We supply handling units to builders of packing and machine-tending equipment, who bolt them into their own machines.
We need a floor-mounted six-axis articulated arm, without its control cabinet, at about 300 a year.

1. Carry 6 kg, centred up to 100 mm in front of the tool face, at a reach of 1,570 mm from shoulder axis to tool face.
2. Turn at least 150° each way at the base. Base, shoulder and elbow must reach 180°/s, the three wrist axes 300°/s. Stretched and loaded, the arm must be at full speed within 1 s.
3. Return to a taught point within ±0.1 mm.
4. Offer a tool face to ISO 9409-1-40-4-M6.
5. Stand on a machined pad of 350 × 250 mm with M12 bolts. Parts above the pad may overhang it. Mass no more than 110 kg, with points for a crane.
6. Run from our cabinet: 200 V three-phase servo amplifiers and a 24 V brake supply. Every axis must hold its position when power fails.
7. Bring air at 6 bar, 24 V and two signals close to the tool. Leads must be replaceable without opening a gearbox.
8. If the control fails at full speed and load, base, shoulder and elbow must be stopped mechanically at both ends of travel. Parts may be spent in doing so if they can be changed from outside.
9. Work two shifts in a shop at 5 to 40 °C, with dust and occasional splashes.
10. Some customers want up to 200 mm less reach. That must not call for new tooling.
11. Cost us no more than 8,000 US dollars complete, without the cabinet.

## Design

**1. What the stretched arm asks of each joint**

With its centre 100 mm off the tool face, the load hangs 1.67 m from the shoulder: 6 × 9.81 × 1.67 = 98 N m. The arm's own weight brings the shoulder to about 307 N m and the elbow to about 100 N m (estimates). I limit acceleration to 8 m/s². At 200°/s the load moves at 3.49 × 1.67 = 5.8 m/s, so the start takes 0.73 s.

| Axis | Motor, ratio | Rated / peak, N m | Worst demand, N m |
|---|---|---|---|
| Base | 1 kW, 120 | 265 / 662 | 41 kg m² × 4.8 rad/s² = 197 |
| Shoulder | 1 kW, 141 | 380 / 900 | about 561 |
| Elbow | 400 W, 121 | 122 / 244 | about 182 |
| Roll | 200 W, 73 | 25 / 56 | payload alone 6 × 17.8 × 0.24 = 26 |
| Bend | 100 W, 100 | 16 / 34 | about 25 |
| Flange | 100 W, 80 | 7.8 / 23 | load 50 mm off axis: 5.3 |

Weight alone stays under the rated torque at shoulder and elbow, so no spring or counterweight is needed. The tightest item is the roll unit's bearing: about 165 N m of tilting against 187 allowed. It sets the 8 m/s².

**2. Links side by side, not in forks**

The upper arm stands 100 mm beside the base axis, the forearm 115 mm beside the upper arm, and the hand 104 mm beside the forearm. Each joint is one reducer with its own main bearings. A fork would need a second bearing and two bores in line at shoulder, elbow and wrist, and would limit how far the arm folds. The price of the offset is sideways tilt at the base: 6 × 9.81 × 0.319 = 19 N m from the load, and more from the links' own weight.

**3. Reach that changes with a saw cut**

A one-piece cast link would need new tooling for each reach. I use 6061 tubes between short end pieces: Ø101.6 × 6.35 for the upper arm, Ø82.55 × 4.76 for the forearm.

- Each end stands on the floor of a bored socket, at the wrist with the bend motor's mount between. A flange threaded on the tube stops 1 mm short of the socket's mouth, so its twelve screws press the tube home.
- Twelve M5 at 4 kN give 48 kN, which keeps the upper joints shut up to 48 × 22.3 mm, about 1,100 N m. The shoulder's peak is 900.
- Twelve cross screws an end, driven last, clock the tube.

**4. A base axis left free for the leads**

An upright motor on the base axis would block the way up for the leads. The motor therefore lies across and drives a bought right-angle gearhead with a Ø38 hollow shaft. It stands out of the back of the pedestal, where it overhangs the pad.

**5. Shoulder and elbow drives**

Both use cycloidal reducers with three cranks. A long 12-tooth pinion on the motor shaft reaches through the reducer to the crank gears. The shoulder unit bears 1,029 N m at peak. The motor flange carries the shaft seal and the grease plugs, and stays on the reducer when motor and pinion are drawn out.

The shoulder housing is ductile iron: it only turns with the base, so its weight loads neither shoulder nor elbow. The castings that swing are A356.

**6. A wrist with its motor in the forearm**

A bend motor in line with its axis would add its 92 mm of length to the side of the wrist. It lies in the forearm tube instead, and drives a 50:1 strain-wave unit through 20:40 bevel gears. The roll motor sits beside its axis and drives a hollow unit by a toothed belt, so leads pass through the middle. The flange motor lies in line in the hand.

**7. Stops that spend themselves**

- **Base:** the moving mass brings ½ × 41 × 3.49² = 250 J. A soft S355 post yields at 426 N m and takes this in 34° of bending.
- **Shoulder:** about 315 J. At each end an aluminium cup, Ø22 with 2 mm walls, folds at about 28 kN. Over 12.3 mm that is about 345 J.
- **Elbow:** about 70 J. Cups of Ø14 take 9.8 kN × 9.3 mm = 91 J.

At the shoulder's peak torque a cup sees 900 / 0.094 = 9.6 kN and stays elastic. Post and cups are each held by one screw, reached from outside.

**8. Leads that twist instead of bending sharply**

Leads are clamped on both sides of the base, roll and bend axes, with a free coil between. The base coil is 570 mm long and twists 170°, or 298° a metre. The roll coil has 225° and the bend coil 346° a metre. Conduits carry the leads round shoulder and elbow. The harness parts at a connector behind the elbow, so either half can be renewed.

**9. Making 300 a year within the cost**

The cost aim rules out die-casting tools, which 300 sets a year would not repay.

- **Pedestal:** cut, bent and welded steel. The gearhead's seat is machined after welding, parallel to the foot.
- **Housings:** sand castings, with 2.5 mm of stock on bored faces and 1.5° of draft on bores and lugs. The hand is milled from a block.
- **Tubes, flanges, round covers, turntable:** turned from stock.
- **Pinions:** hobbed, case-hardened and ground.
- **Flat covers, gaskets and window plug:** cut from sheet and foam.
- **Bought:** motors with brakes and encoders, reducers, belt, bevel gears, seals, connectors. Two motor types serve four axes.

**10. Assembly and service**

1. Weld, machine and paint the pedestal; fit stop post, gearhead and base motor.
2. Add turntable, window plug, shoulder housing, stop dog and cups.
3. Slide in the shoulder reducer, then flange, motor and pinion; screw on the arm root from its open back.
4. Fit upper tube and head. Prove the 1 mm gap with a feeler, then drive the cross screws.
5. Fit elbow drive, elbow housing, roll unit, collar and forearm tube.
6. Build the wrist on the bench and slide it on; add hand and tool flange.
7. Plug in the harness, which is drawn in link by link as the arm grows; grease, close the covers, and set each zero with a two-pin gauge in the Ø3 holes.

**11. Check against the brief**

1. Reach: met; 770 + 686 + 116 = 1,572 mm. Payload: met by calculation for the drives and the roll bearing; tilting loads on the other reducers' bearings are to be confirmed with their suppliers.
2. Travel and speed: met; ±170° at the base, 200°/s on the main axes, at least 356°/s at the wrist. Run-up: 0.73 s by calculation, to be tested, since the motors must still give their torque near top speed. The cabinet must keep the 8 m/s² limit.
3. Repeatability: to be tested.
4. Tool face: met; four M6 on a 40 mm circle, Ø50 h8 spigot, Ø25 H7 recess and Ø6 pin hole, as the standard asks.
5. Pad: met; the foot is 293 × 212 mm with four Ø14 holes. Mass: estimated at 85 kg, to be weighed. Crane points: met; two M8 threads take DIN 580 eye bolts, good for about 95 kg each at 45°, and upright slings put 85 / 2 = 43 kg on each.
6. Supply: met; 200 V three-phase motors, whose 24 V brakes take 2 × 0.5 + 4 × 0.3 = 2.2 A. Holding: every motor has a 24 V brake; the shoulder's must hold 307 / 141 = 2.2 N m, to be confirmed with the motor's supplier.
7. Air and signals: met in part; they end on top of the forearm, 360 to 400 mm behind the tool face, and the customer leads them on past the wrist. Is that close enough for the buyer, or shall they end on the hand? That takes a wider duct, swivel and conduit, and the wrist's room for two more leads is to be checked. Leads can be renewed with all reducers closed; their life is to be tested.
8. Stops: missed in part. With the motors' power cut, the base post, the shoulder's rear cup and both the elbow's cups take the energy by calculation, on the folding side as long as the hand is turned clear of the arm; the cups' folding force is to be tested, and until then the shoulder's 345 J for about 315 is too close to count on. The jolt is the weak spot: the base post slows the stretched arm at 14,000 × 0.112 / 41 = 38 rad/s², which is 64 m/s² at the load. The load alone then tilts the roll unit's bearing with 6 × 64 × 0.83 = 319 N m, against 187 allowed, and at the shoulder's harsher cup with about 28,000 × 0.094 / 41 × 1.67 × 6 × 0.83 = 534 N m. After such a hit the roll unit must be checked and perhaps changed, which means opening the elbow. Will the buyer accept that, or a roll unit at least three times as strong for the load alone, with a larger elbow and a heavier arm? The forearm's own mass adds to that; it and the jolt on the other reducers must be worked out. A shoulder motor that the failed control no longer holds to 900 N m can give three times its rated torque, and would add 3 × 380 × 0.131 = 149 J, more than the cup has in reserve. Post and cups must also stop an axis that is still driven, at base and elbow too, by more stroke rather than more force; their sizes have to be worked out. On the elbow's folding side the wrist meets the arm root at about 84.4°. A cup touched at 83.5° would take only 9 J before that, so the elbow meets it at 74.5° and has folded it fully by 74.5 + 9 = 83.5°; this costs 9° of folding. A hand turned toward the arm can still strike it first, from 65° on; to prevent that, the cup must be met before 65 − 9 = 56°. Will the buyer give up that much folding? **One end misses outright.** Forward, the stretched arm reaches a level floor at about 105°, before the shoulder's cup at 120.5°. This cup must be met before 105 − 8 = 97°, since the load meets the floor ahead of the arm, which costs low reach. Cups that grow longer must be met sooner still, at the elbow too. The model that follows has neither the earlier stop at the shoulder nor the post and cups with more stroke; they hold up its release.
9. Duty, temperature, dust and splashes: to be tested. The shoulder has a window for its motor leads. Left open, it would let water run down to the 200 V connections in the pedestal, so a slit plug of closed-cell foam closes it, bedded in liquid gasket and squeezed round the leads and under their clip. Water that still seeps in leaves by a drain in the column.
10. Shorter reach: met; the upper tube goes from 591 to 391 mm. Leads and folding limits must be set anew.
11. Cost: not costed; prices of all bought and made parts must be summed before release. Stock tubes, sand castings, the welded pedestal and shared motors serve it.

Two further points stay open. A shoulder stop puts up to 28 × 0.094 = 2.6 kN m on the arm, and a base stop 14 × 0.112 = 1.6. Either can open the upper tube joints, which stay shut to 1.1, and the forearm tube's joint at the elbow, which stays shut to 0.46, for a moment, so all gaps must be proved again afterwards. To stay shut the upper joints need 2.6 / 1.1 = 2.4 times the preload, from larger screws, and the forearm's more too, by a factor still to be worked out; or the stops need less force over more stroke. The cabinet must also keep the arm off floor and pedestal, and restrict shoulder and wrist when the elbow is folded beyond 65°; whether the buyer's can is to be asked.

design.py (build123d, millimetres) builds the pieces and their assembly, and ends with product, the parts list, where each made piece names the folder of its shop programs. Its other words: bodies: what moves as one, the first standing still; joins: how the copies of a body hold; joints: a tree, each at 0 in the pose drawn; flexible: thin and springy; couples: gears, screws, belts and cables; cables: drawn only; order: each copy with the way it comes from, and how far; show: about six seconds of the product at work; stands: false if it is held, hung or bolted down; mounted: what a wall, door or bench holds; slack: loose by nature, but captive; planet: wheels on a carrier; in_place: wound, tied or threaded where it sits; yearly: how many are made in a year; spec: the ratings, loads, sizes and flows of such a product; drives: what moves each axis; tools: tool points with their payload; unit: two parts of one bought reducer or screw. Part 1 of 5:

FILE: design.py
"""Slender six-axis arm with tube links: 6 kg at 1,570 mm, AC servos, cycloidal main axes, strain-wave wrist."""

import math
from bisect import bisect
from collections import namedtuple
from dataclasses import dataclass
from functools import cache
from itertools import accumulate

from build123d import *


# ---------------------------------------------------------------- axes and links
J2_Z = 440  # shoulder axis above the floor
UPPER_ARM = 770  # shoulder axis to elbow axis
FOREARM = 686  # elbow axis to bend axis
ARM_Y = 100  # the upper arm stands beside the base axis,
FORE_Y = 215  # the forearm beside the upper arm,
HAND_OFFSET = 104  # and the hand beside the forearm
J3_Z = J2_Z + UPPER_ARM
J1_RANGE, J2_RANGE, J3_RANGE, J4_RANGE, J5_RANGE, J6_RANGE = [-170, 170], [-85, 120], [-150, 74], [-180, 180], [-135, 135], [-360, 360]

# ---------------------------------------------------------------- shop sizes
EDGE = 0.5  # lead-in on every turned edge, bore and spigot
PLAY, WIDE_PLAY = 0.04, 0.1  # comes off the diameter of a spigot, and of a wide one in a casting
STOCK = 2.5  # machining stock on a casting
RING_LEAD, RING_LEAD_ANGLE = 2, 20  # lead-in of a bore that an O-ring is pushed into: length, and angle to the axis
CAST_R, DRAFT = 2.5, 1.5  # inside corners of a casting, and the draft of its bores and lugs
PITCH = {3: 0.5, 4: 0.7, 5: 0.8, 6: 1, 8: 1.25, 10: 1.5, 16: 1.5, 20: 1.5, 25: 1.5}
CLEAR = {3: 3.4, 4: 4.5, 5: 5.5, 6: 6.6, 8: 9, 10: 11}  # ISO 273, medium
CAP_HEAD = {3: 5.5, 4: 7, 5: 8.5, 6: 10, 8: 13, 10: 16}  # ISO 4762
DRILL_POINT = math.tan(math.radians(31))  # length of a drill's cone over its radius

X, Y, Z = Vector(1, 0, 0), Vector(0, 1, 0), Vector(0, 0, 1)


# ---------------------------------------------------------------- places and features
def at(origin, up=Z, across=None):
    """A place whose z points along up and whose x points along across."""
    return Plane(origin, x_dir=across or (Z if abs(Vector(up).X) > 0.9 else X), z_dir=up).location


def top(z):
    return at((0, 0, z))


def under(z):
    return at((0, 0, z), -Z)


def polar(r, angle):
    return r * math.cos(math.radians(angle)), r * math.sin(math.radians(angle))


def spots(face, points):
    return [face * Pos(*p) for p in points]


def circle_of(face, pcd, angles, start=0):
    """Places on a bolt circle: at the given angles, or so many evenly spaced."""
    angles = [360 * k / angles for k in range(angles)] if isinstance(angles, int) else angles
    return spots(face, [polar(pcd / 2, start + a) for a in angles])


def round_about(face, r, count, start):
    """Places that look outward from a cylinder of radius r."""
    return [face * Rot(0, 0, start + 360 * k / count) * at((r, 0, 0), X) for k in range(count)]


def facing(places):
    """The same places, seen from the mating piece."""
    return [p * under(0) for p in places]


def radial(angle, r, y, way):
    """A place beside a joint whose axis is y, so many degrees from upright toward -x. Its z looks along the turn (way 1) or against it (-1), its x outward."""
    return Rot(0, -angle, 0) * at((0, y, r), -X * way, Z)


def corners(a, b):
    return [(a, b), (-a, b), (-a, -b), (a, -b)]


Round = namedtuple("Round", "r z radius")  # a corner of an (r, z) outline that is turned round


def eased(profile, size=EDGE):
    """An anticlockwise (r, z) outline with its square outside corners chamfered."""
    out = []
    for a, corner, c in zip(profile[-1:] + profile[:-1], profile, profile[1:] + profile[:1]):
        a, b, c = Vector(a[:2]), Vector(corner[:2]), Vector(c[:2])
        u, v = (b - a).normalized(), (c - b).normalized()
        if isinstance(corner, Round):
            out.append(corner)
        elif b.X > 0 and u.cross(v).Z > 0.95 and min((b - a).length, (c - b).length) >= 2.5 * size:
            out += [tuple(b - u * size)[:2], tuple(b + v * size)[:2]]
        else:
            out.append((b.X, b.Y))
    return out


def spin(profile, place=Location(), mode=Mode.ADD, cast=()):
    """Revolves an (r, z) outline about the z axis of a place. cast: its corners that take the casting radius."""
    plane = Plane(place)
    with BuildSketch(Plane(plane.origin, x_dir=plane.x_dir, z_dir=-plane.y_dir)) as outline:
        Polygon(*[corner[:2] for corner in profile], align=None)
        for corner in [Round(*c, CAST_R) for c in cast] + [c for c in profile if isinstance(c, Round)]:
            fillet(outline.vertices().sort_by_distance(corner[:2])[0], corner.radius)
    revolve(outline.sketch, axis=Axis(plane.origin, plane.z_dir), mode=mode)


def post(d, low, high, place=Location(), mode=Mode.ADD, d_high=None, cast=()):
    """A cylinder or cone between two heights of a place. cast: the heights at which its edge takes the casting radius."""
    spin([(0, low), (d / 2, low), ((d_high or d) / 2, high), (0, high)], place, mode, [(d / 2, z) for z in cast])


@dataclass
class Holes:
    """Like holes, each at a place whose z points out of the work. kind: drilled, tapped or reamed."""

    places: list
    d: float
    depth: float
    kind: str = "drilled"
    through: bool = True
    counter: tuple = None  # diameter and depth of a counterbore
    sink: float = 0  # diameter of a 90 degree countersink
    pitch: float = 0

    def __post_init__(self):
        self.pitch = self.pitch or PITCH.get(self.d, 0)

    @property
    def core(self):
        return round(self.d - self.pitch + 0.001, 1) if self.kind == "tapped" else self.d

    @property
    def drilled(self):
        """Depth of the drill's full diameter."""
        return self.depth + (3 * self.pitch if self.kind == "tapped" and not self.through else 0)


def clear(places, thread, depth, **more):
    return Holes(places, CLEAR[thread], depth, **more)


def tapped(places, thread, depth, through=False, **more):
    return Holes(places, thread, depth, "tapped", through, **more)


# Half of a dowel lies in each piece. It is an ISO 2338 m6 pin or, with a shank and lands, a stepped diamond pin, which clocks a link that its pilot centres on a reducer.
# That is pressed into the link on the bench, up to its head and with its lands across the radius; the head slides into the reducer's H7 hole
Dowel = namedtuple("Dowel", "d length shank land", defaults=(0, 0))
SHANK_TIGHT = {2: 0.01, 3: 0.01, 4: 0.016, 6: 0.016}  # ISO 286 p6, for an H7 hole
DIAMOND_PLAY, DIAMOND_ANGLE = 0.02, 60  # comes off the head's diameter; between the flats at a land


def dowel_holes(places, dowel):
    return Holes(places, dowel.d, dowel.length / 2 + 0.5, "reamed", False)


def shank_holes(places, dowel, through=0):
    return Holes(places, dowel.shank, through or dowel.length / 2 + 0.5, "reamed", bool(through))


def zero_hole(place):
    """Each axis has one on either side of its joint. At the axis' zero the two are parallel, and a gauge with two pins drops in"""
    return Holes([place], 3, 6, "reamed", False)


def drill(*groups):
    for g in groups:
        r, lead = g.d / 2, 0.6
        if g.counter:
            mouth = [(g.counter[0] / 2, lead), (g.counter[0] / 2, -g.counter[1]), (r, -g.counter[1])]
        elif g.sink:
            mouth = [(g.sink / 2 + 2 * lead, 2 * lead), (r, r - g.sink / 2)]
        else:
            mouth = [(r, lead)]
        if g.through:
            end = [(r, -g.depth - lead), (0, -g.depth - lead)]
        else:
            end = [(r, -g.depth), *([(g.core / 2, -g.depth), (g.core / 2, -g.drilled)] if g.kind == "tapped" else []), (0, -g.drilled - DRILL_POINT * g.core / 2)]
        with BuildPart() as tool:
            spin([(0, mouth[0][1]), *mouth, *end])
        with Locations(*g.places):
            add(tool.part, mode=Mode.SUBTRACT)


# A machined end of a casting. steps: (diameter, depth) of its bores, widest first; faced: diameter that is cut flat; cored: diameter of the cast hole that it opens into.
# pilot: diameter of an inner bore that takes a spigot, and is chamfered like the mouth; ring: diameter of the bore that an O-ring is pushed into.
Seat = namedtuple("Seat", "place steps faced cored pilot ring", defaults=(0, 0, 0, 0))


def lead_of(seat, d):
    """Width and length of the lead-in of a seat's bore."""
    if d == seat.ring:
        return RING_LEAD * math.tan(math.radians(RING_LEAD_ANGLE)), RING_LEAD
    return (EDGE, EDGE) if d in (seat.steps[0][0], seat.pilot) else (0, 0)


def machine(*seats):
    for seat in seats:
        line, z = [(seat.faced / 2, 0)] if seat.faced else [], 0
        for d, depth in seat.steps:
            wide, long = lead_of(seat, d)
            line, z = line + [(d / 2 + wide, z)] * bool(wide) + [(d / 2, z - long), (d / 2, -depth)], -depth
        spin([(0, 20), (line[0][0], 20), *line, (0, z)], seat.place, Mode.SUBTRACT)


# One straight pass of an end mill of diameter d, whose tip goes from a place so far along its x. high: how much stands above the tip.
Pass = namedtuple("Pass", "place d length high")


def mill_away(*passes):
    for p in passes:
        with BuildSketch(Plane(p.place * Pos(p.length / 2, 0))) as track:
            SlotCenterToCenter(p.length, p.d)
        extrude(track.sketch, amount=p.high, mode=Mode.SUBTRACT)


def section(x, y0, y1, z0, z1, n, mid, slope):
    """The outline across X at x: y0 to y1 wide at height mid, z0 to z1 high. n: 2 an ellipse, 3 full; (above, below). Full halves lean in by slope, the draft."""
    y, half, edges = (y0 + y1) / 2, (y1 - y0) / 2, []
    for high, power in zip((z1 - mid, z0 - mid), n):
        lean = min(slope * abs(high) * min(power - 2, 1), 0.6 * half)
        turns = [k * math.pi / 400 for k in range(401)]
        rise = [abs(math.sin(t)) ** (2 / power) if 0 < k < 400 else 0 for k, t in enumerate(turns)]
        fine = [Vector(x, y + (half - lean * r) * math.copysign(abs(math.cos(t)) ** (2 / power), math.cos(t)), mid + high * r) for t, r in zip(turns, rise)]
        run = [0, *accumulate((b - a).length for a, b in zip(fine, fine[1:]))]
        marks = [(bisect(run, s := run[-1] * k / 12) - 1, s) for k in range(1, 12)]
        points = [fine[0], *(fine[i] + (fine[i + 1] - fine[i]) * ((s - run[i]) / (run[i + 1] - run[i])) for i, s in marks), fine[-1]]
        ways = [Vector(0, -lean, way * high).normalized() * (run[-1] / 12) for way in (1, -1)]
        edges.append(Edge.make_spline(points, ways, parameters=list(range(13)), scale=False))
    return Wire(edges)


def even(rows, count):
    """Rows at even steps, on curves that pass through the given ones and never overshoot them."""
    flat = [(*r[:5], *(r[5] if isinstance(r[5], tuple) else (r[5], r[5]))) for r in rows]
    steps = [math.hypot(b[0] - a[0], max(abs(v - u) for u, v in zip(a[1:5], b[1:5]))) for a, b in zip(flat, flat[1:])]
    rates = [[(v - u) / h for u, v in zip(a, b)] for a, b, h in zip(flat, flat[1:], steps)]
    slopes = [rates[0], *([2 * p * q / (p + q) if p * q > 0 else 0 for p, q in zip(a, b)] for a, b in zip(rates, rates[1:])), rates[-1]]
    out = []
    for i in range(count):
        s, k = i * sum(steps) / (count - 1), 0
        while k < len(steps) - 1 and s > steps[k]:
            s, k = s - steps[k], k + 1
        t, h = s / steps[k], steps[k]
        r = [(1 + 2 * t) * (1 - t) ** 2 * a + t * (1 - t) ** 2 * h * p + t * t * (3 - 2 * t) * b + t * t * (t - 1) * h * q for a, b, p, q in zip(flat[k], flat[k + 1], slopes[k], slopes[k + 1])]
        out.append((*r[:5], (r[5], r[6])))
    return out


def body(rows, barrel=0, plane=Plane.XY, count=18, draft=2):
    """A smooth solid along X through rows (x, y0, y1, z0, z1, n), widest at z = 0. barrel: radius about Z with which its first end is closed."""
    if barrel:
        x, y0, y1, z0, z1, n = rows[0]
        shares = (0.12, 0.2, 0.3, 0.4, 0.5, 0.6, 0.7, 0.8, 0.87, 0.93, 0.97, 0.99, 1)
        rows = [(x + barrel * (1 - math.sqrt(1 - f * f)), y0 * f, y1 * f, *(z * (1 - 1.3 * (1 - f) ** 4) for z in (z0, z1)), n) for f in shares] + rows[1:]
    rows = even(rows, count)
    near = [(rows[max(k - 1, 0)], rows[min(k + 1, count - 1)]) for k in range(count)]
    steep = [min(math.hypot(1, max(abs(b[1] - a[1]), abs(b[2] - a[2])) / (b[0] - a[0])), 4) for a, b in near]
    return Solid.make_loft([plane * section(*r, 0, math.tan(math.radians(draft)) * s) for r, s in zip(rows, steep)])


def scoop(place, face, flat, bend, flare, reach, knee=None):
    """Hollows a flat round face out of a body, with a rounded, flaring wall. knee: radius and height at which a steep wall eases off."""
    with BuildSketch(Plane(place * Plane.XZ.location)) as outline:
        Polygon((0, face), (flat, face), *([knee] if knee else []), (flare, reach), (0, reach), align=None)
        for corner in [(flat, face), *([knee] if knee else [])]:
            fillet(outline.vertices().sort_by_distance(corner)[0], bend)
    revolve(outline.sketch, axis=Axis(place.position, Plane(place).z_dir), mode=Mode.SUBTRACT)


def lug(plane, outline, low, high, corner=CAST_R, free=0):
    """A cast lug, drawn from the sand along a plane's z. It has this outline in the plane, and grows by its draft toward its foot. free: radius about the origin that it leaves free."""
    with BuildSketch(plane.offset(low)) as foot:
        Polygon(*outline, align=None)
        if free:
            Circle(free, mode=Mode.SUBTRACT)
        fillet(foot.vertices(), corner)
        offset(amount=-low * math.tan(math.radians(DRAFT)))
    extrude(foot.sketch, amount=high - low, dir=plane.z_dir, taper=DRAFT)


def octagon(width, corner):
    a, b = width / 2, width / 2 - corner
    return [(a, b), (b, a), (-b, a), (-a, b), (-a, -b), (-b, -a), (b, -a), (a, -b)]


def flank(module, teeth, shift, backlash, r):
    """Half the angle, in degrees, that a 20 degree involute tooth takes up at radius r."""
    pressure = math.radians(20)
    base, involute = module * teeth / 2 * math.cos(pressure), lambda a: math.tan(a) - a
    half = (math.pi / 2 + 2 * shift * math.tan(pressure) - backlash / module) / teeth
    return math.degrees(half + involute(pressure) - involute(math.acos(min(base / r, 1))))


def spur_gear(module, teeth, shift, z):
    """The face of a spur gear at height z, with a tooth on +x."""
    root, tip = module * (teeth / 2 + shift - 1.25), module * (teeth / 2 + shift + 1)
    foot = max(root + 0.2 * module, module * teeth / 2 * math.cos(math.radians(20)))
    side = lambda k, way, r: polar(r, 360 * k / teeth + way * flank(module, teeth, shift, BACKLASH, r))
    line, arc, edges = Edge.make_line, Edge.make_three_point_arc, []
    for k in range(teeth):
        edges += [line(side(k, -1, root), side(k, -1, foot)), arc(*(side(k, -1, r) for r in (foot, (foot + tip) / 2, tip))),
                  arc(*(side(k, way, tip) for way in (-1, 0, 1))), arc(*(side(k, 1, r) for r in (tip, (foot + tip) / 2, foot))),
                  line(side(k, 1, foot), side(k, 1, root)), line(side(k, 1, root), side(k + 1, -1, root))]
    with BuildSketch(Plane.XY.offset(z)) as gear:
        add(Face(Wire(edges)))
    return gear.sketch


def keyway(motor, low, high):
    """The keyway for a motor's key in a hub's bore, on +x."""
    with Locations((motor.key_top / 2 + 0.1, 0, (low + high) / 2)):
        Box(motor.key_top + 0.2, motor.key, high - low, mode=Mode.SUBTRACT)


UPRIGHT = Plane((0, 0, 0), x_dir=Z, z_dir=Y)  # rows that run up z, for castings that are parted across y
BACKLASH = 0.05


# ---------------------------------------------------------------- bought drives
# AC servo motors with brake and absolute encoder. Origin on the flange, shaft along +z, plugs on -y.
Motor = namedtuple("Motor", "watts top_rpm frame length corner flange pilot pcd screw screws shaft shaft_l key key_top plug plugs_at grams")
BIG = Motor(1000, 5000, 86, 195, 24, 10, 80, 100, 6, 4, 16, 35, 5, 10, (18, 14, 20), (32, 58), 5200)
MID = Motor(400, 5000, 60, 130, 16, 7, 50, 70, 4, 4, 14, 30, 5, 9, (14, 11, 16), (45, 114), 1700)
ROLL = Motor(200, 6000, 60, 128, 16, 7, 50, 70, 4, 4, 14, 30, 5, 9, (14, 10, 14), (20, 38), 1200)
SMALL = Motor(100, 6000, 40, 92, 13, 5, 30, 46, 4, 2, 8, 25, 3, 5.2, (10, 6, 14), (45, 82), 600)
PILOT_H = 2.5  # height of a motor's pilot

# Cycloidal reducers with three cranks and their own main bearings. Origin on the flange's seat, output toward +z
Cycloid = namedtuple("Cycloid", "size od flange pcd screw screws pilot body out out_z out_pcd out_screw dowel_pcd dowel module pinion wheel rated peak grams")
RV2 = Cycloid(42, 159, 20, 148, 6, 16, 136, 36, 118, 46, 90, 10, 68, Dowel(8, 16, 6, 1.6), 1, 12, 42, 412, 1029, 6300)
RV3 = Cycloid(12, 110, 14, 100, 5, 12, 90, 33, 78, 42, 63, 6, 46, Dowel(6, 12, 4, 1), 0.8, 12, 36, 122, 244, 2700)
RV_PINS, RV_SHIFT, RV_SPIGOT, RV_GEAR_W = 40, 0.3, 4, 7
RV_CRANKS, RV_DOWELS = (60, 180, 300), (0, 120)
RV_BOLTS = [a + way * 14 for a in (0, 120, 240) for way in (-1, 1)]

# Hollow strain-wave units with a crossed roller bearing. Origin on the flange's seat, output toward +z
Wave = namedtuple("Wave", "size ratio od flange pcd screws body depth out_z end bore shaft out out_pcd out_screws out_screw dowel hub hub_pcd rated peak grams")
SW20 = Wave(20, 50, 95, 8, 84, 12, 74, 25.5, 19, 31.5, 21, 26, 62, 46, 8, 4, Dowel(4, 10, 3, 0.8), 34, 27.5, 25, 56, (940, 275, 120))
SW17 = Wave(17, 50, 84, 7, 74, 12, 64, 28.5, 20, 35.5, 19, 24, 54, 40, 12, 3, Dowel(3, 8, 2, 0.6), 32, 25.5, 16, 34, (690, 215, 100))
SW14 = Wave(14, 80, 74, 7, 64, 8, 54, 26, 19, 32.5, 14, 18, 45, 34, 8, 3, Dowel(3, 8, 2, 0.6), 27, 20.5, 7.8, 23, (490, 150, 70))
SW_PILOT, SW_BACK_PCD, SW_BACK_PILOT = 3, 46.4, 36

# Right-angle gearhead of the base, drawn where it stands
GEARHEAD_Z, GEARHEAD_FLANGE, GEARHEAD_OD, GEARHEAD_PCD, GEARHEAD_PILOT = 272, 16, 182, 166, 150
GEARHEAD_OUT, GEARHEAD_OUT_Z, GEARHEAD_OUT_PCD, GEARHEAD_BORE, GEARHEAD_RATIO = 130, 303, 108, 38, 120
J1_MOTOR_X, J1_MOTOR_Z, PIPE_END = 105, 157, 145
J1_MOTOR = at((J1_MOTOR_X, 0, J1_MOTOR_Z), -X, -Y)


def motor_holes(motor, face):
    return circle_of(face, motor.pcd, motor.screws, 45)


def cycloid_ratio(rv):
    return 1 + RV_PINS * rv.wheel / rv.pinion


def crank_radius(rv):
    return rv.module * (rv.pinion + rv.wheel) / 2


def crank_places(rv):
    """Each crank, turned so that its gear meshes with the pinion."""
    return [Pos(*polar(crank_radius(rv), a)) * Rot(0, 0, a + 180 + (180 + a * rv.pinion) / rv.wheel) for a in RV_CRANKS]


def rotor_outline(motor, gap):
    r, drum, back = motor.shaft / 2 + gap, 0.24 * motor.frame + 8 * gap, -0.86 * motor.length - gap
    a, b = -0.14 * motor.length + gap, -0.56 * motor.length - gap
    return [(0, back), (r, back), (r, b), (drum, b), (drum, a), (r, a), (r, motor.shaft_l - EDGE), (r - EDGE, motor.shaft_l), (0, motor.shaft_l)]


def make_motor_case(motor):
    with BuildPart() as case:
        with BuildSketch(Plane.XY.offset(-motor.flange)):
            Polygon(*octagon(motor.frame, motor.corner), align=None)
        extrude(amount=motor.flange - motor.length)
        with BuildSketch():
            Polygon(*octagon(motor.frame, 0.06 * motor.frame), align=None)
        extrude(amount=-motor.flange)
        for share in (0.62, 0.84):  # seams before the brake and the encoder
            with BuildSketch(Plane.XY.offset(-share * motor.length)):
                Rectangle(2 * motor.frame, 2 * motor.frame)
                Polygon(*octagon(motor.frame - 0.8, motor.corner), align=None, mode=Mode.SUBTRACT)
            extrude(amount=0.6, mode=Mode.SUBTRACT)
        with Locations(*[(0, -(motor.frame + motor.plug[1]) / 2 + 0.5, -z) for z in motor.plugs_at]):  # keyed plugs for power and encoder
            Box(motor.plug[0], motor.plug[1] + 1, motor.plug[2])
        spin(eased([(0, -1), (motor.pilot / 2 - PLAY / 2, -1), (motor.pilot / 2 - PLAY / 2, PILOT_H), (0, PILOT_H)]))
        spin(rotor_outline(motor, 0.04), mode=Mode.SUBTRACT)
        drill(clear(motor_holes(motor, under(-motor.flange) * Rot(0, 0, 90)), motor.screw, motor.flange))
    return case.part


def shaft_end_hole(motor):
    return tapped([top(motor.shaft_l)], *{16: (5, 12), 14: (4, 12), 8: (3, 9)}[motor.shaft])


def make_motor_rotor(motor):
    with BuildPart() as rotor:
        spin(rotor_outline(motor, 0))
        with BuildSketch(Plane.YZ.offset(motor.key_top)):  # DIN 6885 key, as supplied
            with Locations((0, 0.55 * motor.shaft_l)):
                SlotOverall(0.56 * motor.shaft_l, motor.key, rotation=90)
        extrude(amount=-motor.key)
        drill(shaft_end_hole(motor))
    return rotor.part


def make_cycloid_case(rv):
    r, pilot, back = rv.out / 2 + 0.04, rv.pilot / 2 - PLAY / 2, -rv.flange - RV_SPIGOT
    with BuildPart() as case:
        spin(eased([(r, back), (pilot, back), (pilot, -rv.flange), (rv.od / 2, -rv.flange), (rv.od / 2, 0), (pilot, 0), (pilot, rv.body), (r, rv.body), (r, 14), (r - 7, 14), (r - 7, -6), (r, -6)]))
        ring = case_ring_bore(rv) / 2
        spin([(ring - 0.3, back), (ring + 2.3, back), (ring + 2.3, back + 1.5), (ring - 0.3, back + 1.5)], mode=Mode.SUBTRACT)
        drill(clear(circle_of(under(-rv.flange), rv.pcd, rv.screws, 180 / rv.screws), rv.screw, rv.flange))
    return case.part


def case_ring_bore(rv):
    return (rv.out + rv.pilot) // 2 - 2


def cycloid_output_holes(rv):
    return tapped(circle_of(top(rv.out_z), rv.out_pcd, RV_BOLTS), rv.out_screw, 2 * rv.out_screw + 2)


def cycloid_dowels(rv, face):
    return circle_of(face, rv.dowel_pcd, RV_DOWELS)


def cycloid_pin(rv, face):
    """The link takes the first of the reducer's two dowel holes."""
    return cycloid_dowels(rv, face)[:1]


def crank_outline(rv, gap):
    r, lobe, back = 0.05 * rv.out + gap, 0.065 * rv.out + gap, -rv.flange - gap
    return [(0, back), (r, back), (r, -5 - gap), (lobe, -5 - gap), (lobe, 13 + gap), (r, 13 + gap), (r, rv.out_z - 3), (0, rv.out_z - 3)]


def make_cycloid_output(rv):
    r, back, face = rv.out / 2 - PLAY / 2, -rv.flange - RV_SPIGOT + 1, rv.out_z
    hub, neck = PINION_HUB / 2 + 1.5, rv.module * (rv.pinion / 2 + 3)
    with BuildPart() as carrier:
        spin([(hub, back), (r, back), (r, -6.04), (r - 7.5, -6.04), (r - 7.5, 14.04), (r, 14.04), (r, face - 3.9), (r - 1.5, face - 3.9), (r - 1.5, face - 1.3), (r, face - 1.3),
              (r, face - EDGE), (r - EDGE, face), (neck, face), (neck, 5), (hub, 5)])
        with BuildSketch(Plane.XY.offset(face)):
            with PolarLocations(crank_radius(rv), 3, start_angle=RV_CRANKS[0]):
                Circle(rv.module * (rv.wheel / 2 + 1.5))
        extrude(amount=-RV_GEAR_W - 3, mode=Mode.SUBTRACT)
        for place in crank_places(rv):
            spin(crank_outline(rv, 0.04), Pos(place.position), Mode.SUBTRACT)
        drill(cycloid_output_holes(rv), dowel_holes(cycloid_dowels(rv, top(rv.out_z)), rv.dowel))
    return carrier.part


def make_cycloid_crank(rv):
    with BuildPart() as crank:
        extrude(spur_gear(rv.module, rv.wheel, -RV_SHIFT, rv.out_z - 2), amount=-RV_GEAR_W)
        spin(crank_outline(rv, 0))
    return crank.part


def wave_back_holes():
    return tapped(circle_of(under(-SW14.depth), SW_BACK_PCD, 4, 22.5), 3, 9)


def make_wave_housing(sw):
    r, out, shaft, high = sw.body / 2 - PLAY / 2, sw.out / 2 + 0.04, sw.shaft / 2 + 0.04, sw.out_z - SW_PILOT - 1
    with BuildPart() as housing:
        spin(eased([(shaft, -sw.depth), (r, -sw.depth), (r, 0), (sw.od / 2, 0), (sw.od / 2, sw.flange), (r, sw.flange), (r, high), (out, high),
                    (out, 10), (out + 2.5, 7.5), (out, 5), (out, 2), (shaft + 6, 2), (shaft + 6, -12), (shaft, -12)]))
        drill(clear(circle_of(top(sw.flange), sw.pcd, sw.screws), 3, sw.flange))
        if sw is SW14:  # pilot and threads for a motor adapter
            bore, pilot, back = sw.hub / 2 + 0.5, (SW_BACK_PILOT - PLAY) / 2, -sw.depth - PILOT_H
            spin(eased([(bore, back), (pilot, back), (pilot, 1 - sw.depth), (bore, 1 - sw.depth)]))
            drill(wave_back_holes())
    return housing.part


def wave_output_holes(sw):
    return tapped(circle_of(top(sw.out_z), sw.out_pcd, sw.out_screws), sw.out_screw, 2.5 * sw.out_screw)


def wave_dowel(sw, face):
    """On the bolt circle, between the second screw and the third, with its x outward."""
    return circle_of(face * Rot(0, 0, 1.5 * 360 / sw.out_screws), sw.out_pcd, 1)


def make_wave_output(sw):
    r, shaft = sw.out / 2 - PLAY / 2, sw.shaft / 2 + 0.04
    with BuildPart() as output:
        spin(eased([(shaft, 2.3), (r, 2.3), (r, 5), (r + 2.5, 7.5), (r, 10), (r, sw.out_z), (shaft, sw.out_z)]))
        drill(wave_output_holes(sw), dowel_holes(wave_dowel(sw, top(sw.out_z)), sw.dowel))
    return output.part


def wave_input_holes(sw):
    return tapped(circle_of(under(-sw.end), sw.hub_pcd, 6), 3, 4.5)


def make_wave_input(sw):
    bore, shaft, neck = sw.bore / 2, sw.shaft / 2, -sw.depth - 0.1
    with BuildPart() as hollow:
        spin([(bore, -sw.end), (sw.hub / 2 - PLAY / 2 - 0.2, -sw.end), (sw.hub / 2 - PLAY / 2, 0.5 - sw.end), (sw.hub / 2 - PLAY / 2, neck), (shaft, neck), (shaft, -11.9), (shaft + 5.5, -11.9), (shaft + 5.5, -3),
              (shaft, -3), (shaft, sw.out_z - 0.5), (bore, sw.out_z - 0.5)])
        drill(wave_input_holes(sw))
    return hollow.part


GEARHEAD_MOTOR_HOLES = tapped(motor_holes(BIG, J1_MOTOR * under(0)), BIG.screw, 12, through=True)
GEARHEAD_OUT_HOLES = tapped(circle_of(top(GEARHEAD_OUT_Z), GEARHEAD_OUT_PCD, 8, 22.5), 8, 14)
GEARHEAD_DOWEL, GEARHEAD_DOWEL_AT = Dowel(8, 20, 6, 1.6), at((GEARHEAD_OUT_PCD / 2, 0, GEARHEAD_OUT_Z))
GEARHEAD_HOLES = clear(circle_of(top(GEARHEAD_Z + GEARHEAD_FLANGE), GEARHEAD_PCD, 12, 15), 8, GEARHEAD_FLANGE)


def gearhead_output_outline(gap):
    r, pipe, bore = GEARHEAD_OUT / 2 - PLAY / 2 + gap, GEARHEAD_BORE / 2 + 2.5 + 10 * gap, 0 if gap else GEARHEAD_BORE / 2
    return [(bore, PIPE_END), (pipe, PIPE_END), (pipe, 254 - gap), (r - 6, 254 - gap), (r - 6, 272), (r, 272 - gap), (r + 4, 277), (r, 282 + gap),
            (r, GEARHEAD_OUT_Z - EDGE), (r - EDGE, GEARHEAD_OUT_Z), (bore, GEARHEAD_OUT_Z)]


def gearhead_input_outline(gap):
    nose = J1_MOTOR_X - GEARHEAD_BORE / 2 - 4
    return [(0, 4 - 2 * gap), (15 + gap, 4 - 2 * gap), (15 + gap, 40), (21 + gap, 40 - gap), (21 + gap, 45), (14 + gap, 52 + gap), (7 + gap, 52 + gap), (7 + gap, nose + gap), (0, nose + gap)]


def make_gearhead_case():
    pilot, high = GEARHEAD_PILOT / 2 - PLAY / 2, GEARHEAD_Z + GEARHEAD_FLANGE
    with BuildPart() as case:
        spin(eased([(0, 246), (pilot, 246), (pilot, GEARHEAD_Z), (GEARHEAD_OD / 2, GEARHEAD_Z), (GEARHEAD_OD / 2, high), (pilot - 1, high), (pilot - 1, high + 6), (0, high + 6)]))
        post(48, J1_MOTOR_Z, 247, Pos(49, 0, 0))
        with BuildSketch(Plane(J1_MOTOR * top(12))):  # bevel box
            RectangleRounded(56, 64, 10)
        extrude(amount=J1_MOTOR_X - 12 - 24)
        with BuildSketch(Plane(J1_MOTOR)):
            Polygon(*octagon(BIG.frame, 0.06 * BIG.frame), align=None)
        extrude(amount=12)
        post(BIG.pilot, -1, PILOT_H + 0.5, J1_MOTOR, Mode.SUBTRACT)
        post(BIG.shaft + 8, 0, 5, J1_MOTOR, Mode.SUBTRACT)
        spin(gearhead_input_outline(0.04), J1_MOTOR, Mode.SUBTRACT)
        spin(gearhead_output_outline(0.05), mode=Mode.SUBTRACT)
        drill(GEARHEAD_HOLES, GEARHEAD_MOTOR_HOLES)
    return case.part


def make_gearhead_output():
    with BuildPart() as output:
        spin(gearhead_output_outline(0))
        drill(GEARHEAD_OUT_HOLES, dowel_holes([GEARHEAD_DOWEL_AT], GEARHEAD_DOWEL))
    return output.part


def make_gearhead_input():
    with BuildPart() as shaft:
        spin(gearhead_input_outline(0))
        post(BIG.shaft + 0.02, 0, BIG.shaft_l + 1, mode=Mode.SUBTRACT)
        keyway(BIG, 0, BIG.shaft_l + 1)
    return shaft.part


# Straight bevel gears of the bend axis. Origin at the apex, hub toward +z
BEVEL_MODULE, BEVEL_PINION, BEVEL_WHEEL, BEVEL_FACE = 1.25, 20, 40, 7.5
# Each is keyed, and drawn by an end screw against a shim that sets its distance from the apex.
WHEEL_FRONT, WHEEL_WEB, WHEEL_BACK, WHEEL_HUB, WHEEL_BORE = 6, 10.5, 18, 22, 12
PINION_FRONT, PINION_BACK, BEVEL_HUB = 19.2, 46, 18
WHEEL_KEY, KEY_L, KEY_SUNK, SHIM_T, END_WASHER = 4, 10, 2.5, 0.5, (4.3, 16, 1.5)  # DIN 6885 A, DIN 988


def bevel_gear(teeth, mate, front, back, hub, bore, phase):
    m, cone = BEVEL_MODULE, math.atan2(teeth, mate)
    pitch, out = Vector(m * teeth / 2, 0, m * mate / 2), Vector(math.cos(cone), 0, -math.sin(cone))
    toe, virtual = 1 - BEVEL_FACE / pitch.length, teeth / math.cos(cone)  # virtual: teeth of the spur gear on the back cone
    rz = lambda h, share=1: ((pitch + out * h * m).X * share, (pitch + out * h * m).Z * share)

    def gap(share):
        sides = [[polar(m * (virtual / 2 + h), way * (180 / virtual - flank(m, virtual, 0, 0.12, m * (virtual / 2 + h)))) for h in (-1.25, -0.5, 0.3, 1.1)] for way in (1, -1)]
        return Wire.make_polygon([(pitch + out * (u - m * virtual / 2) + Y * v) * share for u, v in sides[0] + sides[1][::-1]])

    with BuildPart() as gear:
        spin([(bore / 2, front), (rz(-1.6, toe)[0], front), rz(1, toe), rz(1), rz(-2.4), (hub / 2, rz(-2.4)[1]), (hub / 2, back), (bore / 2, back)])
        with PolarLocations(0, teeth, start_angle=phase * 360 / teeth):
            add(Solid.make_loft([gap(toe - 0.05), gap(1.03)], ruled=True), mode=Mode.SUBTRACT)
    return gear.part


def make_bevel_wheel():
    with BuildPart() as wheel:
        add(bevel_gear(BEVEL_WHEEL, BEVEL_PINION, WHEEL_WEB, WHEEL_BACK, WHEEL_HUB, WHEEL_BORE, 0))
        spin([(WHEEL_BORE / 2, WHEEL_FRONT), (WHEEL_HUB / 2, WHEEL_FRONT), (WHEEL_HUB / 2, WHEEL_WEB), (WHEEL_BORE / 2, WHEEL_WEB)])
        with Locations((0, 0, WHEEL_FRONT)):
            Box(WHEEL_BORE / 2 - KEY_SUNK + WHEEL_KEY + 0.3, WHEEL_KEY, WHEEL_BACK - WHEEL_FRONT, align=(Align.MIN, Align.CENTER, Align.MIN), mode=Mode.SUBTRACT)
    return wheel.part


def make_bevel_pinion():
    shaft_end = MOUNT_X + MOUNT_T - SMALL.shaft_l
    with BuildPart() as pinion:
        add(bevel_gear(BEVEL_PINION, BEVEL_WHEEL, PINION_FRONT, PINION_BACK, BEVEL_HUB, CLEAR[3], 0.5))
        chamfer(pinion.edges().group_by(Axis.Z)[-1].sort_by(SortBy.RADIUS)[-1], 1)  # lead-in for the seal's lip
        post(SMALL.shaft + 0.02, shaft_end - SHIM_T, PINION_BACK, mode=Mode.SUBTRACT)
        keyway(SMALL, shaft_end + 2, PINION_BACK)
    return pinion.part


# Toothed belt HTD 3M of the roll axis, round the hollow pulley at the origin and the motor's on +x
BELT_PITCH, BELT_W, BELT_TEETH, BELT_BACK, BELT_LAND = 3, 9, 67, 0.8, 0.38
BELT_TOOTH = [(0.35, 1.15), (0.65, 0.94), (0.88, 0.55), (1.0, 0)]
ROLL_TEETH, MOTOR_TEETH, BELT_CENTRES, GROOVE_W, GROOVE_DEPTH = 44, 30, 44.5, 2, 1.3
PULLEY_HUB_L, PULLEY_RIM, PULLEY_FACE = 7.5, 1.2, 10.4
PULLEY_SET = tapped([at((0, 12, PULLEY_HUB_L / 2), Y)], 4, 5.5, through=True)


def pitch_radius(teeth):
    return teeth * BELT_PITCH / (2 * math.pi)


BELT_SLANT = math.asin((pitch_radius(ROLL_TEETH) - pitch_radius(MOTOR_TEETH)) / BELT_CENTRES)


def belt_point(s, h):
    """The point that lies s along the belt, clockwise from where it leaves the large pulley, and h outside its pitch line."""
    r1, r2, a = pitch_radius(ROLL_TEETH), pitch_radius(MOTOR_TEETH), BELT_SLANT
    run, wrap = BELT_CENTRES * math.cos(a), r2 * (math.pi - 2 * a)
    if s < run:
        return (r1 + h) * math.sin(a) + s * math.cos(a), (r1 + h) * math.cos(a) - s * math.sin(a)
    if s < run + wrap:
        x, y = polar(r2 + h, math.degrees(math.pi / 2 - a - (s - run) / r2))
        return BELT_CENTRES + x, y
    if (s := s - run - wrap) < run:
        return BELT_CENTRES + (r2 + h) * math.sin(a) - s * math.cos(a), -(r2 + h) * math.cos(a) - s * math.sin(a)
    return polar(r1 + h, math.degrees(a - math.pi / 2 - (s - run) / r1))


def round_two(r1, r2, centres):
    """The outline of a band round a circle at the origin and one on +x."""
    (x1, y1), (x2, y2) = (polar(r, math.degrees(math.acos((r1 - r2) / centres))) for r in (r1, r2))
    with BuildSketch() as outline:
        with BuildLine():
            Line((x1, y1), (centres + x2, y2))
            ThreePointArc((centres + x2, y2), (centres + r2, 0), (centres + x2, -y2))
            Line((centres + x2, -y2), (x1, -y1))
            ThreePointArc((x1, -y1), (-r1, 0), (x1, y1))
        make_face()
    return outline.sketch


def make_belt():
    tooth = [(-u, depth) for u, depth in BELT_TOOTH[::-1]] + BELT_TOOTH
    inside = [belt_point((k + 0.5) * BELT_PITCH + u, -BELT_LAND - depth) for k in range(BELT_TEETH) for u, depth in tooth]
    with BuildPart() as belt:
        with BuildSketch():
            add(round_two(*(pitch_radius(n) + BELT_BACK for n in (ROLL_TEETH, MOTOR_TEETH)), BELT_CENTRES))
            Polygon(*inside[::-1], align=None, mode=Mode.SUBTRACT)
        extrude(amount=BELT_W / 2, both=True)
    return belt.part


def grooves(teeth, low, high):
    """Round-bottomed belt grooves, the first on +x."""
    with BuildSketch(Plane.XY.offset(low)) as slots:
        with PolarLocations(pitch_radius(teeth) - BELT_LAND - GROOVE_DEPTH + GROOVE_W, teeth):
            SlotOverall(2 * GROOVE_W, GROOVE_W)
    extrude(slots.sketch, amount=high - low, mode=Mode.SUBTRACT)


def make_motor_pulley():
    r, rim, bore = pitch_radius(MOTOR_TEETH) - BELT_LAND, 16, ROLL.shaft / 2 + 0.01
    a, b = PULLEY_HUB_L + PULLEY_RIM, PULLEY_HUB_L + PULLEY_RIM + PULLEY_FACE
    with BuildPart() as pulley:
        spin([(bore, 0), (12, 0), (12, PULLEY_HUB_L), (rim, PULLEY_HUB_L), (rim, a), (r, a), (r, b), (rim, b), (rim, b + PULLEY_RIM), (bore, b + PULLEY_RIM)])
        grooves(MOTOR_TEETH, a, b)
        keyway(ROLL, -1, b + 2)
        drill(PULLEY_SET)
    return pulley.part


# ---------------------------------------------------------------- standard parts and fittings
SEAL_OD, BEVEL_SEAL_OD, SEAL_W, PINION_HUB = 40, 28, 7, 28
Fitting = namedtuple("Fitting", "thread pitch screwed body length bore conduit")
SHOULDER_FITTING, HEAD_FITTING = Fitting(25, 1.5, 8, 32, 28, 15.9, 23), Fitting(25, 1.5, 8, 30, 36, 13.8, 19)  # bore: of the cable clamp, closed on the bundle
WRIST_FITTING, CONDUIT_SEAT = Fitting(16, 1.5, 7, 18, 10, 10.5, 13), 10
SWIVEL_THREAD, SWIVEL_SCREWED, SWIVEL_NUT = 20, 6, (24, 3.5)  # its nut: across flats, height
SWIVEL_NECK, SWIVEL_BEND, SWIVEL_REACH = 5, 15, 26
ANGLE_NECK, ANGLE_BEND, ANGLE, ANGLE_FLOOR = 4, 14, 45, 7
ANGLE_MOUTH = Pos(ANGLE_BEND, 0, ANGLE_NECK) * Rot(0, ANGLE, 0) * Pos(-ANGLE_BEND, 0, 0)
JUNCTION_THREAD, JUNCTION_D, JUNCTION_FLANGE, JUNCTION_L, JAM_NUT_T, COUPLED, PLUG_L = 35, 41, 2, 23, 5, 9, 36  # shell 22, with an insert of 28
JUNCTION_INSERT, JUNCTION_CLAMP, JUNCTION_TAIL = 28, 26, 20  # the cable clamp behind the receptacle: diameter, and how far it reaches
Shell = namedtuple("Shell", "size rings flange holes thread tail")  # MS3102; its pins stand in rings round a middle one
SIGNAL_SHELL, POWER_SHELL = Shell(22, 2, 41.3, 31.8, 34.9, 31.8), Shell(28, 3, 50.8, 39.7, 44.4, 41)  # neither plug goes on the other's receptacle
LINK_WASHERS = {10: (10.5, 18, 1.6), 6: (6.4, 12, 1.6)}  # hardened, under the screws that bear on cast aluminium
Insert = namedtuple("Insert", "d length squeeze leads")  # hole, length, radial oversize, and place and diameter of each lead
SEALING_INSERT, LEAD_CLAMP = Insert(15, 6, 0.65, ((3, 4.5), (-3, 4))), Insert(12, 5, 0.5, ((2.3, 4.5), (-2.3, 4)))
Terminal = namedtuple("Terminal", "hole ring neck barrel crimp end")  # diameters, the neck's width, and where the barrel starts and ends
EARTH_LUG, SHIELD_LUG = Terminal(5.3, 10, 4, 5, 8, 18), Terminal(3.2, 6, 3, 3.4, 5, 11)
WASHER_T, TERMINAL_T, LIMITER_D, LIMITER_T = 0.6, 0.8, 10, 1
SEALING_RINGS, SEALING_RING_T = {3: 6, 4: 8, 5: 9, 6: 10}, 1  # DIN 7603 A: thread, outside diameter
Spacer = namedtuple("Spacer", "thread flats length stud tapped")
CLIP_SPACER, TIE_POST = Spacer(5, 8, 20, 8, 10), Spacer(5, 8, 120, 6, 10)
TIE_W, TIE_T, TIE_HEAD = 4.8, 1.3, (5.6, 8, 7.9)
Clip = namedtuple("Clip", "d screw end run arc")  # P-clip: bundle, distances to its screw and its end, the liner's straight run and arc
LEAD_CLIP, BASE_CLIP = Clip(10, 13, 19, 5.3, 285), Clip(17, 17, 23, 7, 295)  # the twelve leads pack to 17.9, so the base clip's liner is squeezed by 0.45 all round
CLIP_W, CLIP_T, CLIP_BEND, CLIP_LINER, CLIP_RIM = 12, 0.8, 1.5, 1.5, 1.2
UNION_THREAD, UNION_TAIL, SOCKET_TAIL, STANDOFF_D, STANDOFF_L = 10, 16, 12, 4.2, 8


@cache
def make_screw(standard, d, length):
    tip = [(0, -length), (0.39 * d, -length), (d / 2, 0.11 * d - length)]
    with BuildPart() as screw:
        if standard == "ISO4762":
            head, high, key = CAP_HEAD[d] / 2, d, {3: 2.5, 4: 3, 5: 4, 6: 5, 8: 6, 10: 8}[d]
            spin([*tip, (d / 2, 0), (head, 0), (head, 0.9 * d), (head - 0.1 * d, d), (0, d)])
        elif standard == "ISO7380":
            head, high, key = {3: 2.85, 4: 3.8, 5: 4.75, 6: 5.25}[d], 0.55 * d, {3: 2, 4: 2.5, 5: 3, 6: 4}[d]
            spin([*tip, (d / 2, 0), (head, 0), (head, 0.15 * high), (0.9 * head, 0.42 * high), (0.72 * head, 0.76 * high), (0.47 * head, high), (0, high)])
        elif standard == "ISO10642":
            high, key = 0, {4: 2.5, 5: 3}[d]
            spin([*tip, (d / 2, -0.62 * d), (1.12 * d, 0), (0, 0)])
        else:
            high, key = 0, d / 2
            spin([*tip, (d / 2, 0), (0, 0)])
        with BuildSketch(Plane.XY.offset(high)):
            RegularPolygon(key / 2, 6, major_radius=False)
        extrude(amount=-0.55 * d if high == d else -0.38 * d, mode=Mode.SUBTRACT)
    return screw.part


def make_dowel(dowel):
    with BuildPart() as pin:
        post(dowel.d, 0, dowel.length)
        chamfer(pin.edges().filter_by(GeomType.CIRCLE), 0.1 * dowel.d)
    return pin.part


def make_diamond_pin(dowel):
    """The head stands on z = 0, with its lands on y."""
    head, shank, lead, step = (dowel.d - DIAMOND_PLAY) / 2, (dowel.shank + SHANK_TIGHT[dowel.shank]) / 2, 0.1 * dowel.d, dowel.length / 2
    slope = math.tan(math.radians(DIAMOND_ANGLE / 2))
    tip = math.sqrt(head ** 2 - (dowel.land / 2) ** 2) + dowel.land / 2 / slope
    with BuildPart() as pin:
        spin([(0, 0), (head - lead, 0), (head, lead), (head, step), (shank, step), (shank, dowel.length - lead), (shank - lead, dowel.length), (0, dowel.length)])
        with BuildSketch():
            Circle(dowel.d)
            Polygon((tip * slope, 0), (0, tip), (-tip * slope, 0), (0, -tip), align=None, mode=Mode.SUBTRACT)
        extrude(amount=step, mode=Mode.SUBTRACT)
    return pin.part


def make_key():
    with BuildPart() as key:
        with BuildSketch():
            SlotOverall(KEY_L, WHEEL_KEY)
        extrude(amount=WHEEL_KEY)
    return key.part


def make_shaft_seal(shaft, outside):
    r, big = shaft / 2, outside / 2
    with BuildPart() as seal:
        spin([(r + 1.5, 0), (big - 0.4, 0), (big, 0.7), (big, 6.3), (big - 0.4, SEAL_W), (big - 1.6, SEAL_W), (big - 1.6, 2), (r + 2.1, 2), (r + 2.6, 4.6), (r + 2.1, 6.6), (r + 1.6, 6.6), (r, 5), (r + 1.4, 2)])
    return seal.part


def make_o_ring(bore, cord=2):
    with BuildPart() as ring:
        Torus((bore + cord) / 2, cord / 2)
    return ring.part


def make_conduit_fitting(f):
    with BuildPart() as fitting:
        spin(eased([(0, -f.screwed), (f.thread / 2, -f.screwed), (f.thread / 2, 0), (f.body / 2, 0), (f.body / 2, 7), (f.body / 2 - 1, 7), (f.body / 2 - 1, 10), (f.body / 2, 10), (f.body / 2, f.length), (0, f.length)]))
        with Locations((0, f.body / 2, 3), (0, -f.body / 2, 3)):  # spanner flats
            Box(f.body, 2, 7, mode=Mode.SUBTRACT)
        post(f.bore, -f.screwed, f.length, mode=Mode.SUBTRACT)
        post(f.conduit + 0.6, f.length - CONDUIT_SEAT, f.length, mode=Mode.SUBTRACT)
    return fitting.part


def conduit_socket(f, length, floor=2):
    return [(f.bore / 2, 0), (f.body / 2, 0), (f.body / 2, length), (f.conduit / 2 + 0.3, length), (f.conduit / 2 + 0.3, floor), (f.bore / 2, floor)]


def make_angled_fitting():
    f = WRIST_FITTING
    with BuildPart() as fitting:
        with BuildSketch(Plane.XY.offset(ANGLE_NECK)):
            Circle(f.thread / 2)
            Circle(f.bore / 2, mode=Mode.SUBTRACT)
        revolve(axis=Axis((ANGLE_BEND, 0, ANGLE_NECK), Y), revolution_arc=ANGLE)
        spin([(f.bore / 2, -f.screwed), (f.thread / 2, -f.screwed), (f.thread / 2, 0), (10, 0), (10, ANGLE_NECK), (f.bore / 2, ANGLE_NECK)])
        spin(conduit_socket(f, f.length + LEAD_CLAMP.length, ANGLE_FLOOR), ANGLE_MOUTH)
        post(LEAD_CLAMP.d, ANGLE_FLOOR - LEAD_CLAMP.length, ANGLE_FLOOR, ANGLE_MOUTH, Mode.SUBTRACT)
    return fitting.part


def make_junction_receptacle():
    r, insert, clamp = JUNCTION_THREAD / 2, JUNCTION_L - COUPLED + 1, JUNCTION_CLAMP / 2
    with BuildPart() as receptacle:
        spin(eased([(0, -JUNCTION_TAIL), (clamp, -JUNCTION_TAIL), (clamp, -12), (r - 1, -9), (r - 1, -JUNCTION_FLANGE), (JUNCTION_D / 2, -JUNCTION_FLANGE), (JUNCTION_D / 2, 0), (r, 0), (r, JUNCTION_L),
                    (JUNCTION_INSERT / 2 + 1, JUNCTION_L), (JUNCTION_INSERT / 2 + 1, insert), (0, insert)]))
    return receptacle.part


def make_junction_plug():
    r, big, socket, shell = JUNCTION_THREAD / 2, JUNCTION_D / 2, HEAD_FITTING.conduit / 2 + 0.3, JUNCTION_INSERT / 2 + 0.9
    with BuildPart() as plug:
        spin([(0, 1.1), (shell, 1.1), (shell, COUPLED), (r, COUPLED), (r, 0), (big, 0), (big, 14), (r, 16), (r, 22), (socket + 3, 27), (socket + 3, PLUG_L), (socket, PLUG_L),
              (socket, PLUG_L - CONDUIT_SEAT), (0, PLUG_L - CONDUIT_SEAT)])
    return plug.part


def make_nut(thread, flats, height):
    with BuildPart() as nut:
        with BuildSketch():
            RegularPolygon(flats / 2, 6, major_radius=False)
            Circle(thread / 2, mode=Mode.SUBTRACT)
        extrude(amount=height)
    return nut.part


def make_washer(bore, outside, thickness):
    with BuildPart() as washer:
        spin([(bore / 2, 0), (outside / 2, 0), (outside / 2, thickness), (bore / 2, thickness)])
    return washer.part


def make_sealing_ring(thread):
    return make_washer(thread + 0.2, SEALING_RINGS[thread], SEALING_RING_T)


def make_earth_stud():
    with BuildPart() as stud:
        spin([(0, 0), (2.5, 0), (2.5, 9.4), (1.9, 10), (0, 10)])
    return stud.part


def spacer_hole(s):
    return tapped([top(s.length)], s.thread, s.tapped)

def make_spacer(s):
    pitch = PITCH[s.thread]
    r, neck, undercut, lead = s.thread / 2, s.thread / 2 - 0.65 * pitch, -1.5 * pitch, 0.6 * pitch
    with BuildPart() as spacer:
        post(1.18 * s.flats, 0, s.length)
        chamfer(spacer.edges().filter_by(GeomType.CIRCLE), 0.08 * s.flats)  # turned ends, which cut the hexagon's corners
        with BuildSketch():
            RegularPolygon(s.flats / 2, 6, major_radius=False, rotation=30)
        extrude(amount=s.length, mode=Mode.INTERSECT)
        post(s.thread, s.length - s.tapped, s.length, mode=Mode.SUBTRACT)
        spin([(0, -s.stud), (r - lead, -s.stud), (r, lead - s.stud), (r, undercut), (neck, undercut), (neck, 0), (0, 0)])
    return spacer.part


def make_cable_tie(bundle):
    """Drawn round a tie post at the origin and a bundle of this diameter on +x."""
    r, centres = TIE_POST.flats / math.sqrt(3), (TIE_POST.flats + bundle) / 2
    with BuildPart() as tie:
        with BuildSketch():
            add(round_two(r + TIE_T, bundle / 2 + TIE_T, centres))
            add(round_two(r, bundle / 2, centres), mode=Mode.SUBTRACT)
        extrude(amount=TIE_W / 2, both=True)
        with Locations((centres + (bundle + TIE_HEAD[0]) / 2 + 0.1, 0, 0)):
            Box(*TIE_HEAD)
    return tie.part


def clip_axis(clip):
    return clip.d / 2 + CLIP_LINER + CLIP_T


def make_clip_band(clip):
    r, b = clip.d / 2 + CLIP_LINER + CLIP_T / 2, CLIP_BEND + CLIP_T / 2
    axis, leg = clip_axis(clip), 1.5 * CLIP_T + 0.05
    fall = math.degrees(math.asin((axis - leg - b) / (r + b)))
    x = polar(r + b, fall)[0]
    with BuildPart() as band:
        with BuildLine(Plane.XZ) as path:
            Line((clip.end, CLIP_T / 2), (0, CLIP_T / 2))
            CenterArc((0, axis), r, -90, -270 - fall)
            CenterArc((x, leg + b), b, 180 - fall, 90 + fall)
            Line((x, leg), (clip.end, leg))
        with BuildSketch(Plane((clip.end, 0, CLIP_T / 2), x_dir=Y, z_dir=-X)):
            Rectangle(CLIP_W, CLIP_T)
        sweep(path=path.line)
        post(5.3, -1, 3, Pos(clip.screw, 0), Mode.SUBTRACT)
        fillet(band.edges().filter_by(Axis.Z).group_by(Axis.X)[-1], 0.4 * CLIP_W)
    return band.part


def make_clip_liner(clip):
    with BuildPart() as liner:
        with BuildSketch(Plane.YZ) as channel:  # it grips the band's edges
            with Locations((0, (CLIP_T + CLIP_LINER - 0.8) / 2)):
                Rectangle(CLIP_W + 2 * CLIP_RIM, CLIP_T + CLIP_LINER + 0.8)
            with Locations((0, CLIP_T / 2)):
                Rectangle(CLIP_W + 0.1, CLIP_T + 0.1, mode=Mode.SUBTRACT)
            with Locations((0, -0.5)):
                Rectangle(CLIP_W - 4, 1.2, mode=Mode.SUBTRACT)
        extrude(amount=clip.run)
        revolve(channel.sketch, axis=Axis((0, 0, clip_axis(clip)), Y), revolution_arc=clip.arc)
        split(bisect_by=Plane.XY)
    return liner.part


def swivel_stem(gap):
    """The elbow's stem, which turns in the nipple and is kept there by a collar."""
    r, high = WRIST_FITTING.thread / 2 + gap, SWIVEL_NUT[1] + 0.1
    return [(0, -SWIVEL_SCREWED), (r, -SWIVEL_SCREWED), (r, 1 - gap), (r + 1, 1 - gap), (r + 1, 2.5 + gap), (r, 2.5 + gap), (r, high), (11.5, high), (11.5, SWIVEL_NECK), (0, SWIVEL_NECK)]


def make_swivel_nipple():
    with BuildPart() as nipple:
        post(SWIVEL_THREAD, -SWIVEL_SCREWED, 0)
        with BuildSketch():
            RegularPolygon(SWIVEL_NUT[0] / 2, 6, major_radius=False)
        extrude(amount=SWIVEL_NUT[1])
        spin(swivel_stem(0.04), mode=Mode.SUBTRACT)
    return nipple.part


def make_swivel_elbow():
    f, mouth = WRIST_FITTING, at((SWIVEL_BEND, 0, SWIVEL_NECK + SWIVEL_BEND), X)
    with BuildPart() as elbow:
        spin(swivel_stem(0))
        post(f.bore, -SWIVEL_SCREWED, SWIVEL_NECK, mode=Mode.SUBTRACT)
        post(LEAD_CLAMP.d, -SWIVEL_SCREWED, LEAD_CLAMP.length - SWIVEL_SCREWED, mode=Mode.SUBTRACT)
        with BuildSketch(Plane.XY.offset(SWIVEL_NECK)):
            Circle(f.thread / 2)
            Circle(f.bore / 2, mode=Mode.SUBTRACT)
        revolve(axis=Axis((SWIVEL_BEND, 0, SWIVEL_NECK), Y), revolution_arc=90)
        spin(conduit_socket(f, SWIVEL_REACH - SWIVEL_BEND), mouth)
    return elbow.part


def make_receptacle(s):
    r, bore = s.thread / 2, s.thread / 2 - 2.7
    with BuildPart() as shell:
        with BuildSketch():
            RectangleRounded(s.flange, s.flange, 5)
            with Locations(*corners(s.holes / 2, s.holes / 2)):
                Circle(CLEAR[3] / 2, mode=Mode.SUBTRACT)
        extrude(amount=3)
        spin(eased([(0, -14), (s.tail / 2, -14), (s.tail / 2, 1), (r, 1), (r, 20), (bore, 20), (bore, 6), (0, 6)]))
        with Locations((0, 0, 10), *[(*polar(5.2 * ring, 60 * k / ring), 10) for ring in range(1, s.rings + 1) for k in range(6 * ring)]):
            Cylinder(0.8, 9)
        with Locations((0, bore - 0.2, 12)):  # polarising key
            Box(3, 2.4, 13)
    return shell.part


def make_air_union():
    with BuildPart() as union:
        spin(eased([(0, -UNION_TAIL), (UNION_THREAD / 2, -UNION_TAIL), (UNION_THREAD / 2, 1), (4, 1), (4, 5.5), (5, 5.5), (5, 7), (0, 7)]))
        with BuildSketch():
            RegularPolygon(6, 6, major_radius=False)
        extrude(amount=4)
        post(4.2, -UNION_TAIL, 7, mode=Mode.SUBTRACT)
    return union.part


def make_tool_socket():
    with BuildPart() as socket:
        spin(eased([(0, -SOCKET_TAIL), (UNION_THREAD / 2, -SOCKET_TAIL), (UNION_THREAD / 2, 0.5), (5.5, 0.5), (5.5, 11), (4, 11), (4, 4), (2.7, 4), (2.7, 10), (0, 10)]))
        with BuildSketch():
            RegularPolygon(6.5, 6, major_radius=False)
        extrude(amount=3)
        drill(Holes(circle_of(top(10), 3.5, 4, 45), 1, 5, through=False))
    return socket.part


def make_grease_nipple():
    with BuildPart() as nipple:  # DIN 71412 A, M6
        spin([(0, -5.5), (3, -5.5), (3, 1), (2.4, 3), (2.4, 5.5), (3.25, 7), (3.25, 8), (2.2, 10.5), (0, 10.5)])
        with BuildSketch():
            RegularPolygon(3.5, 6, major_radius=False)
        extrude(amount=3)
        post(2, -5.5, 9, mode=Mode.SUBTRACT)
    return nipple.part


def make_standoff():
    with BuildPart() as standoff:
        spin([(1.5, 0), (STANDOFF_D / 2, 0), (STANDOFF_D / 2, STANDOFF_L), (1.5, STANDOFF_L)])
    return standoff.part


def make_ring_terminal(t):
    with BuildPart() as terminal:
        with BuildSketch():
            Circle(t.ring / 2)
            Rectangle(t.crimp + t.neck, t.neck, align=(Align.MIN, Align.CENTER))
            Circle(t.hole / 2, mode=Mode.SUBTRACT)
        extrude(amount=TERMINAL_T)
        post(t.barrel, t.crimp, t.end, at((0, 0, t.barrel / 2 + 0.1), X))
    return terminal.part


def make_toothed_washer():
    with BuildPart() as washer:  # DIN 6798 A, M5, pressed flat
        with BuildSketch():
            Circle(5)
            Circle(2.65, mode=Mode.SUBTRACT)
            with PolarLocations(5, 11):
                Rectangle(2.4, 0.6, mode=Mode.SUBTRACT)
        extrude(amount=WASHER_T)
    return washer.part
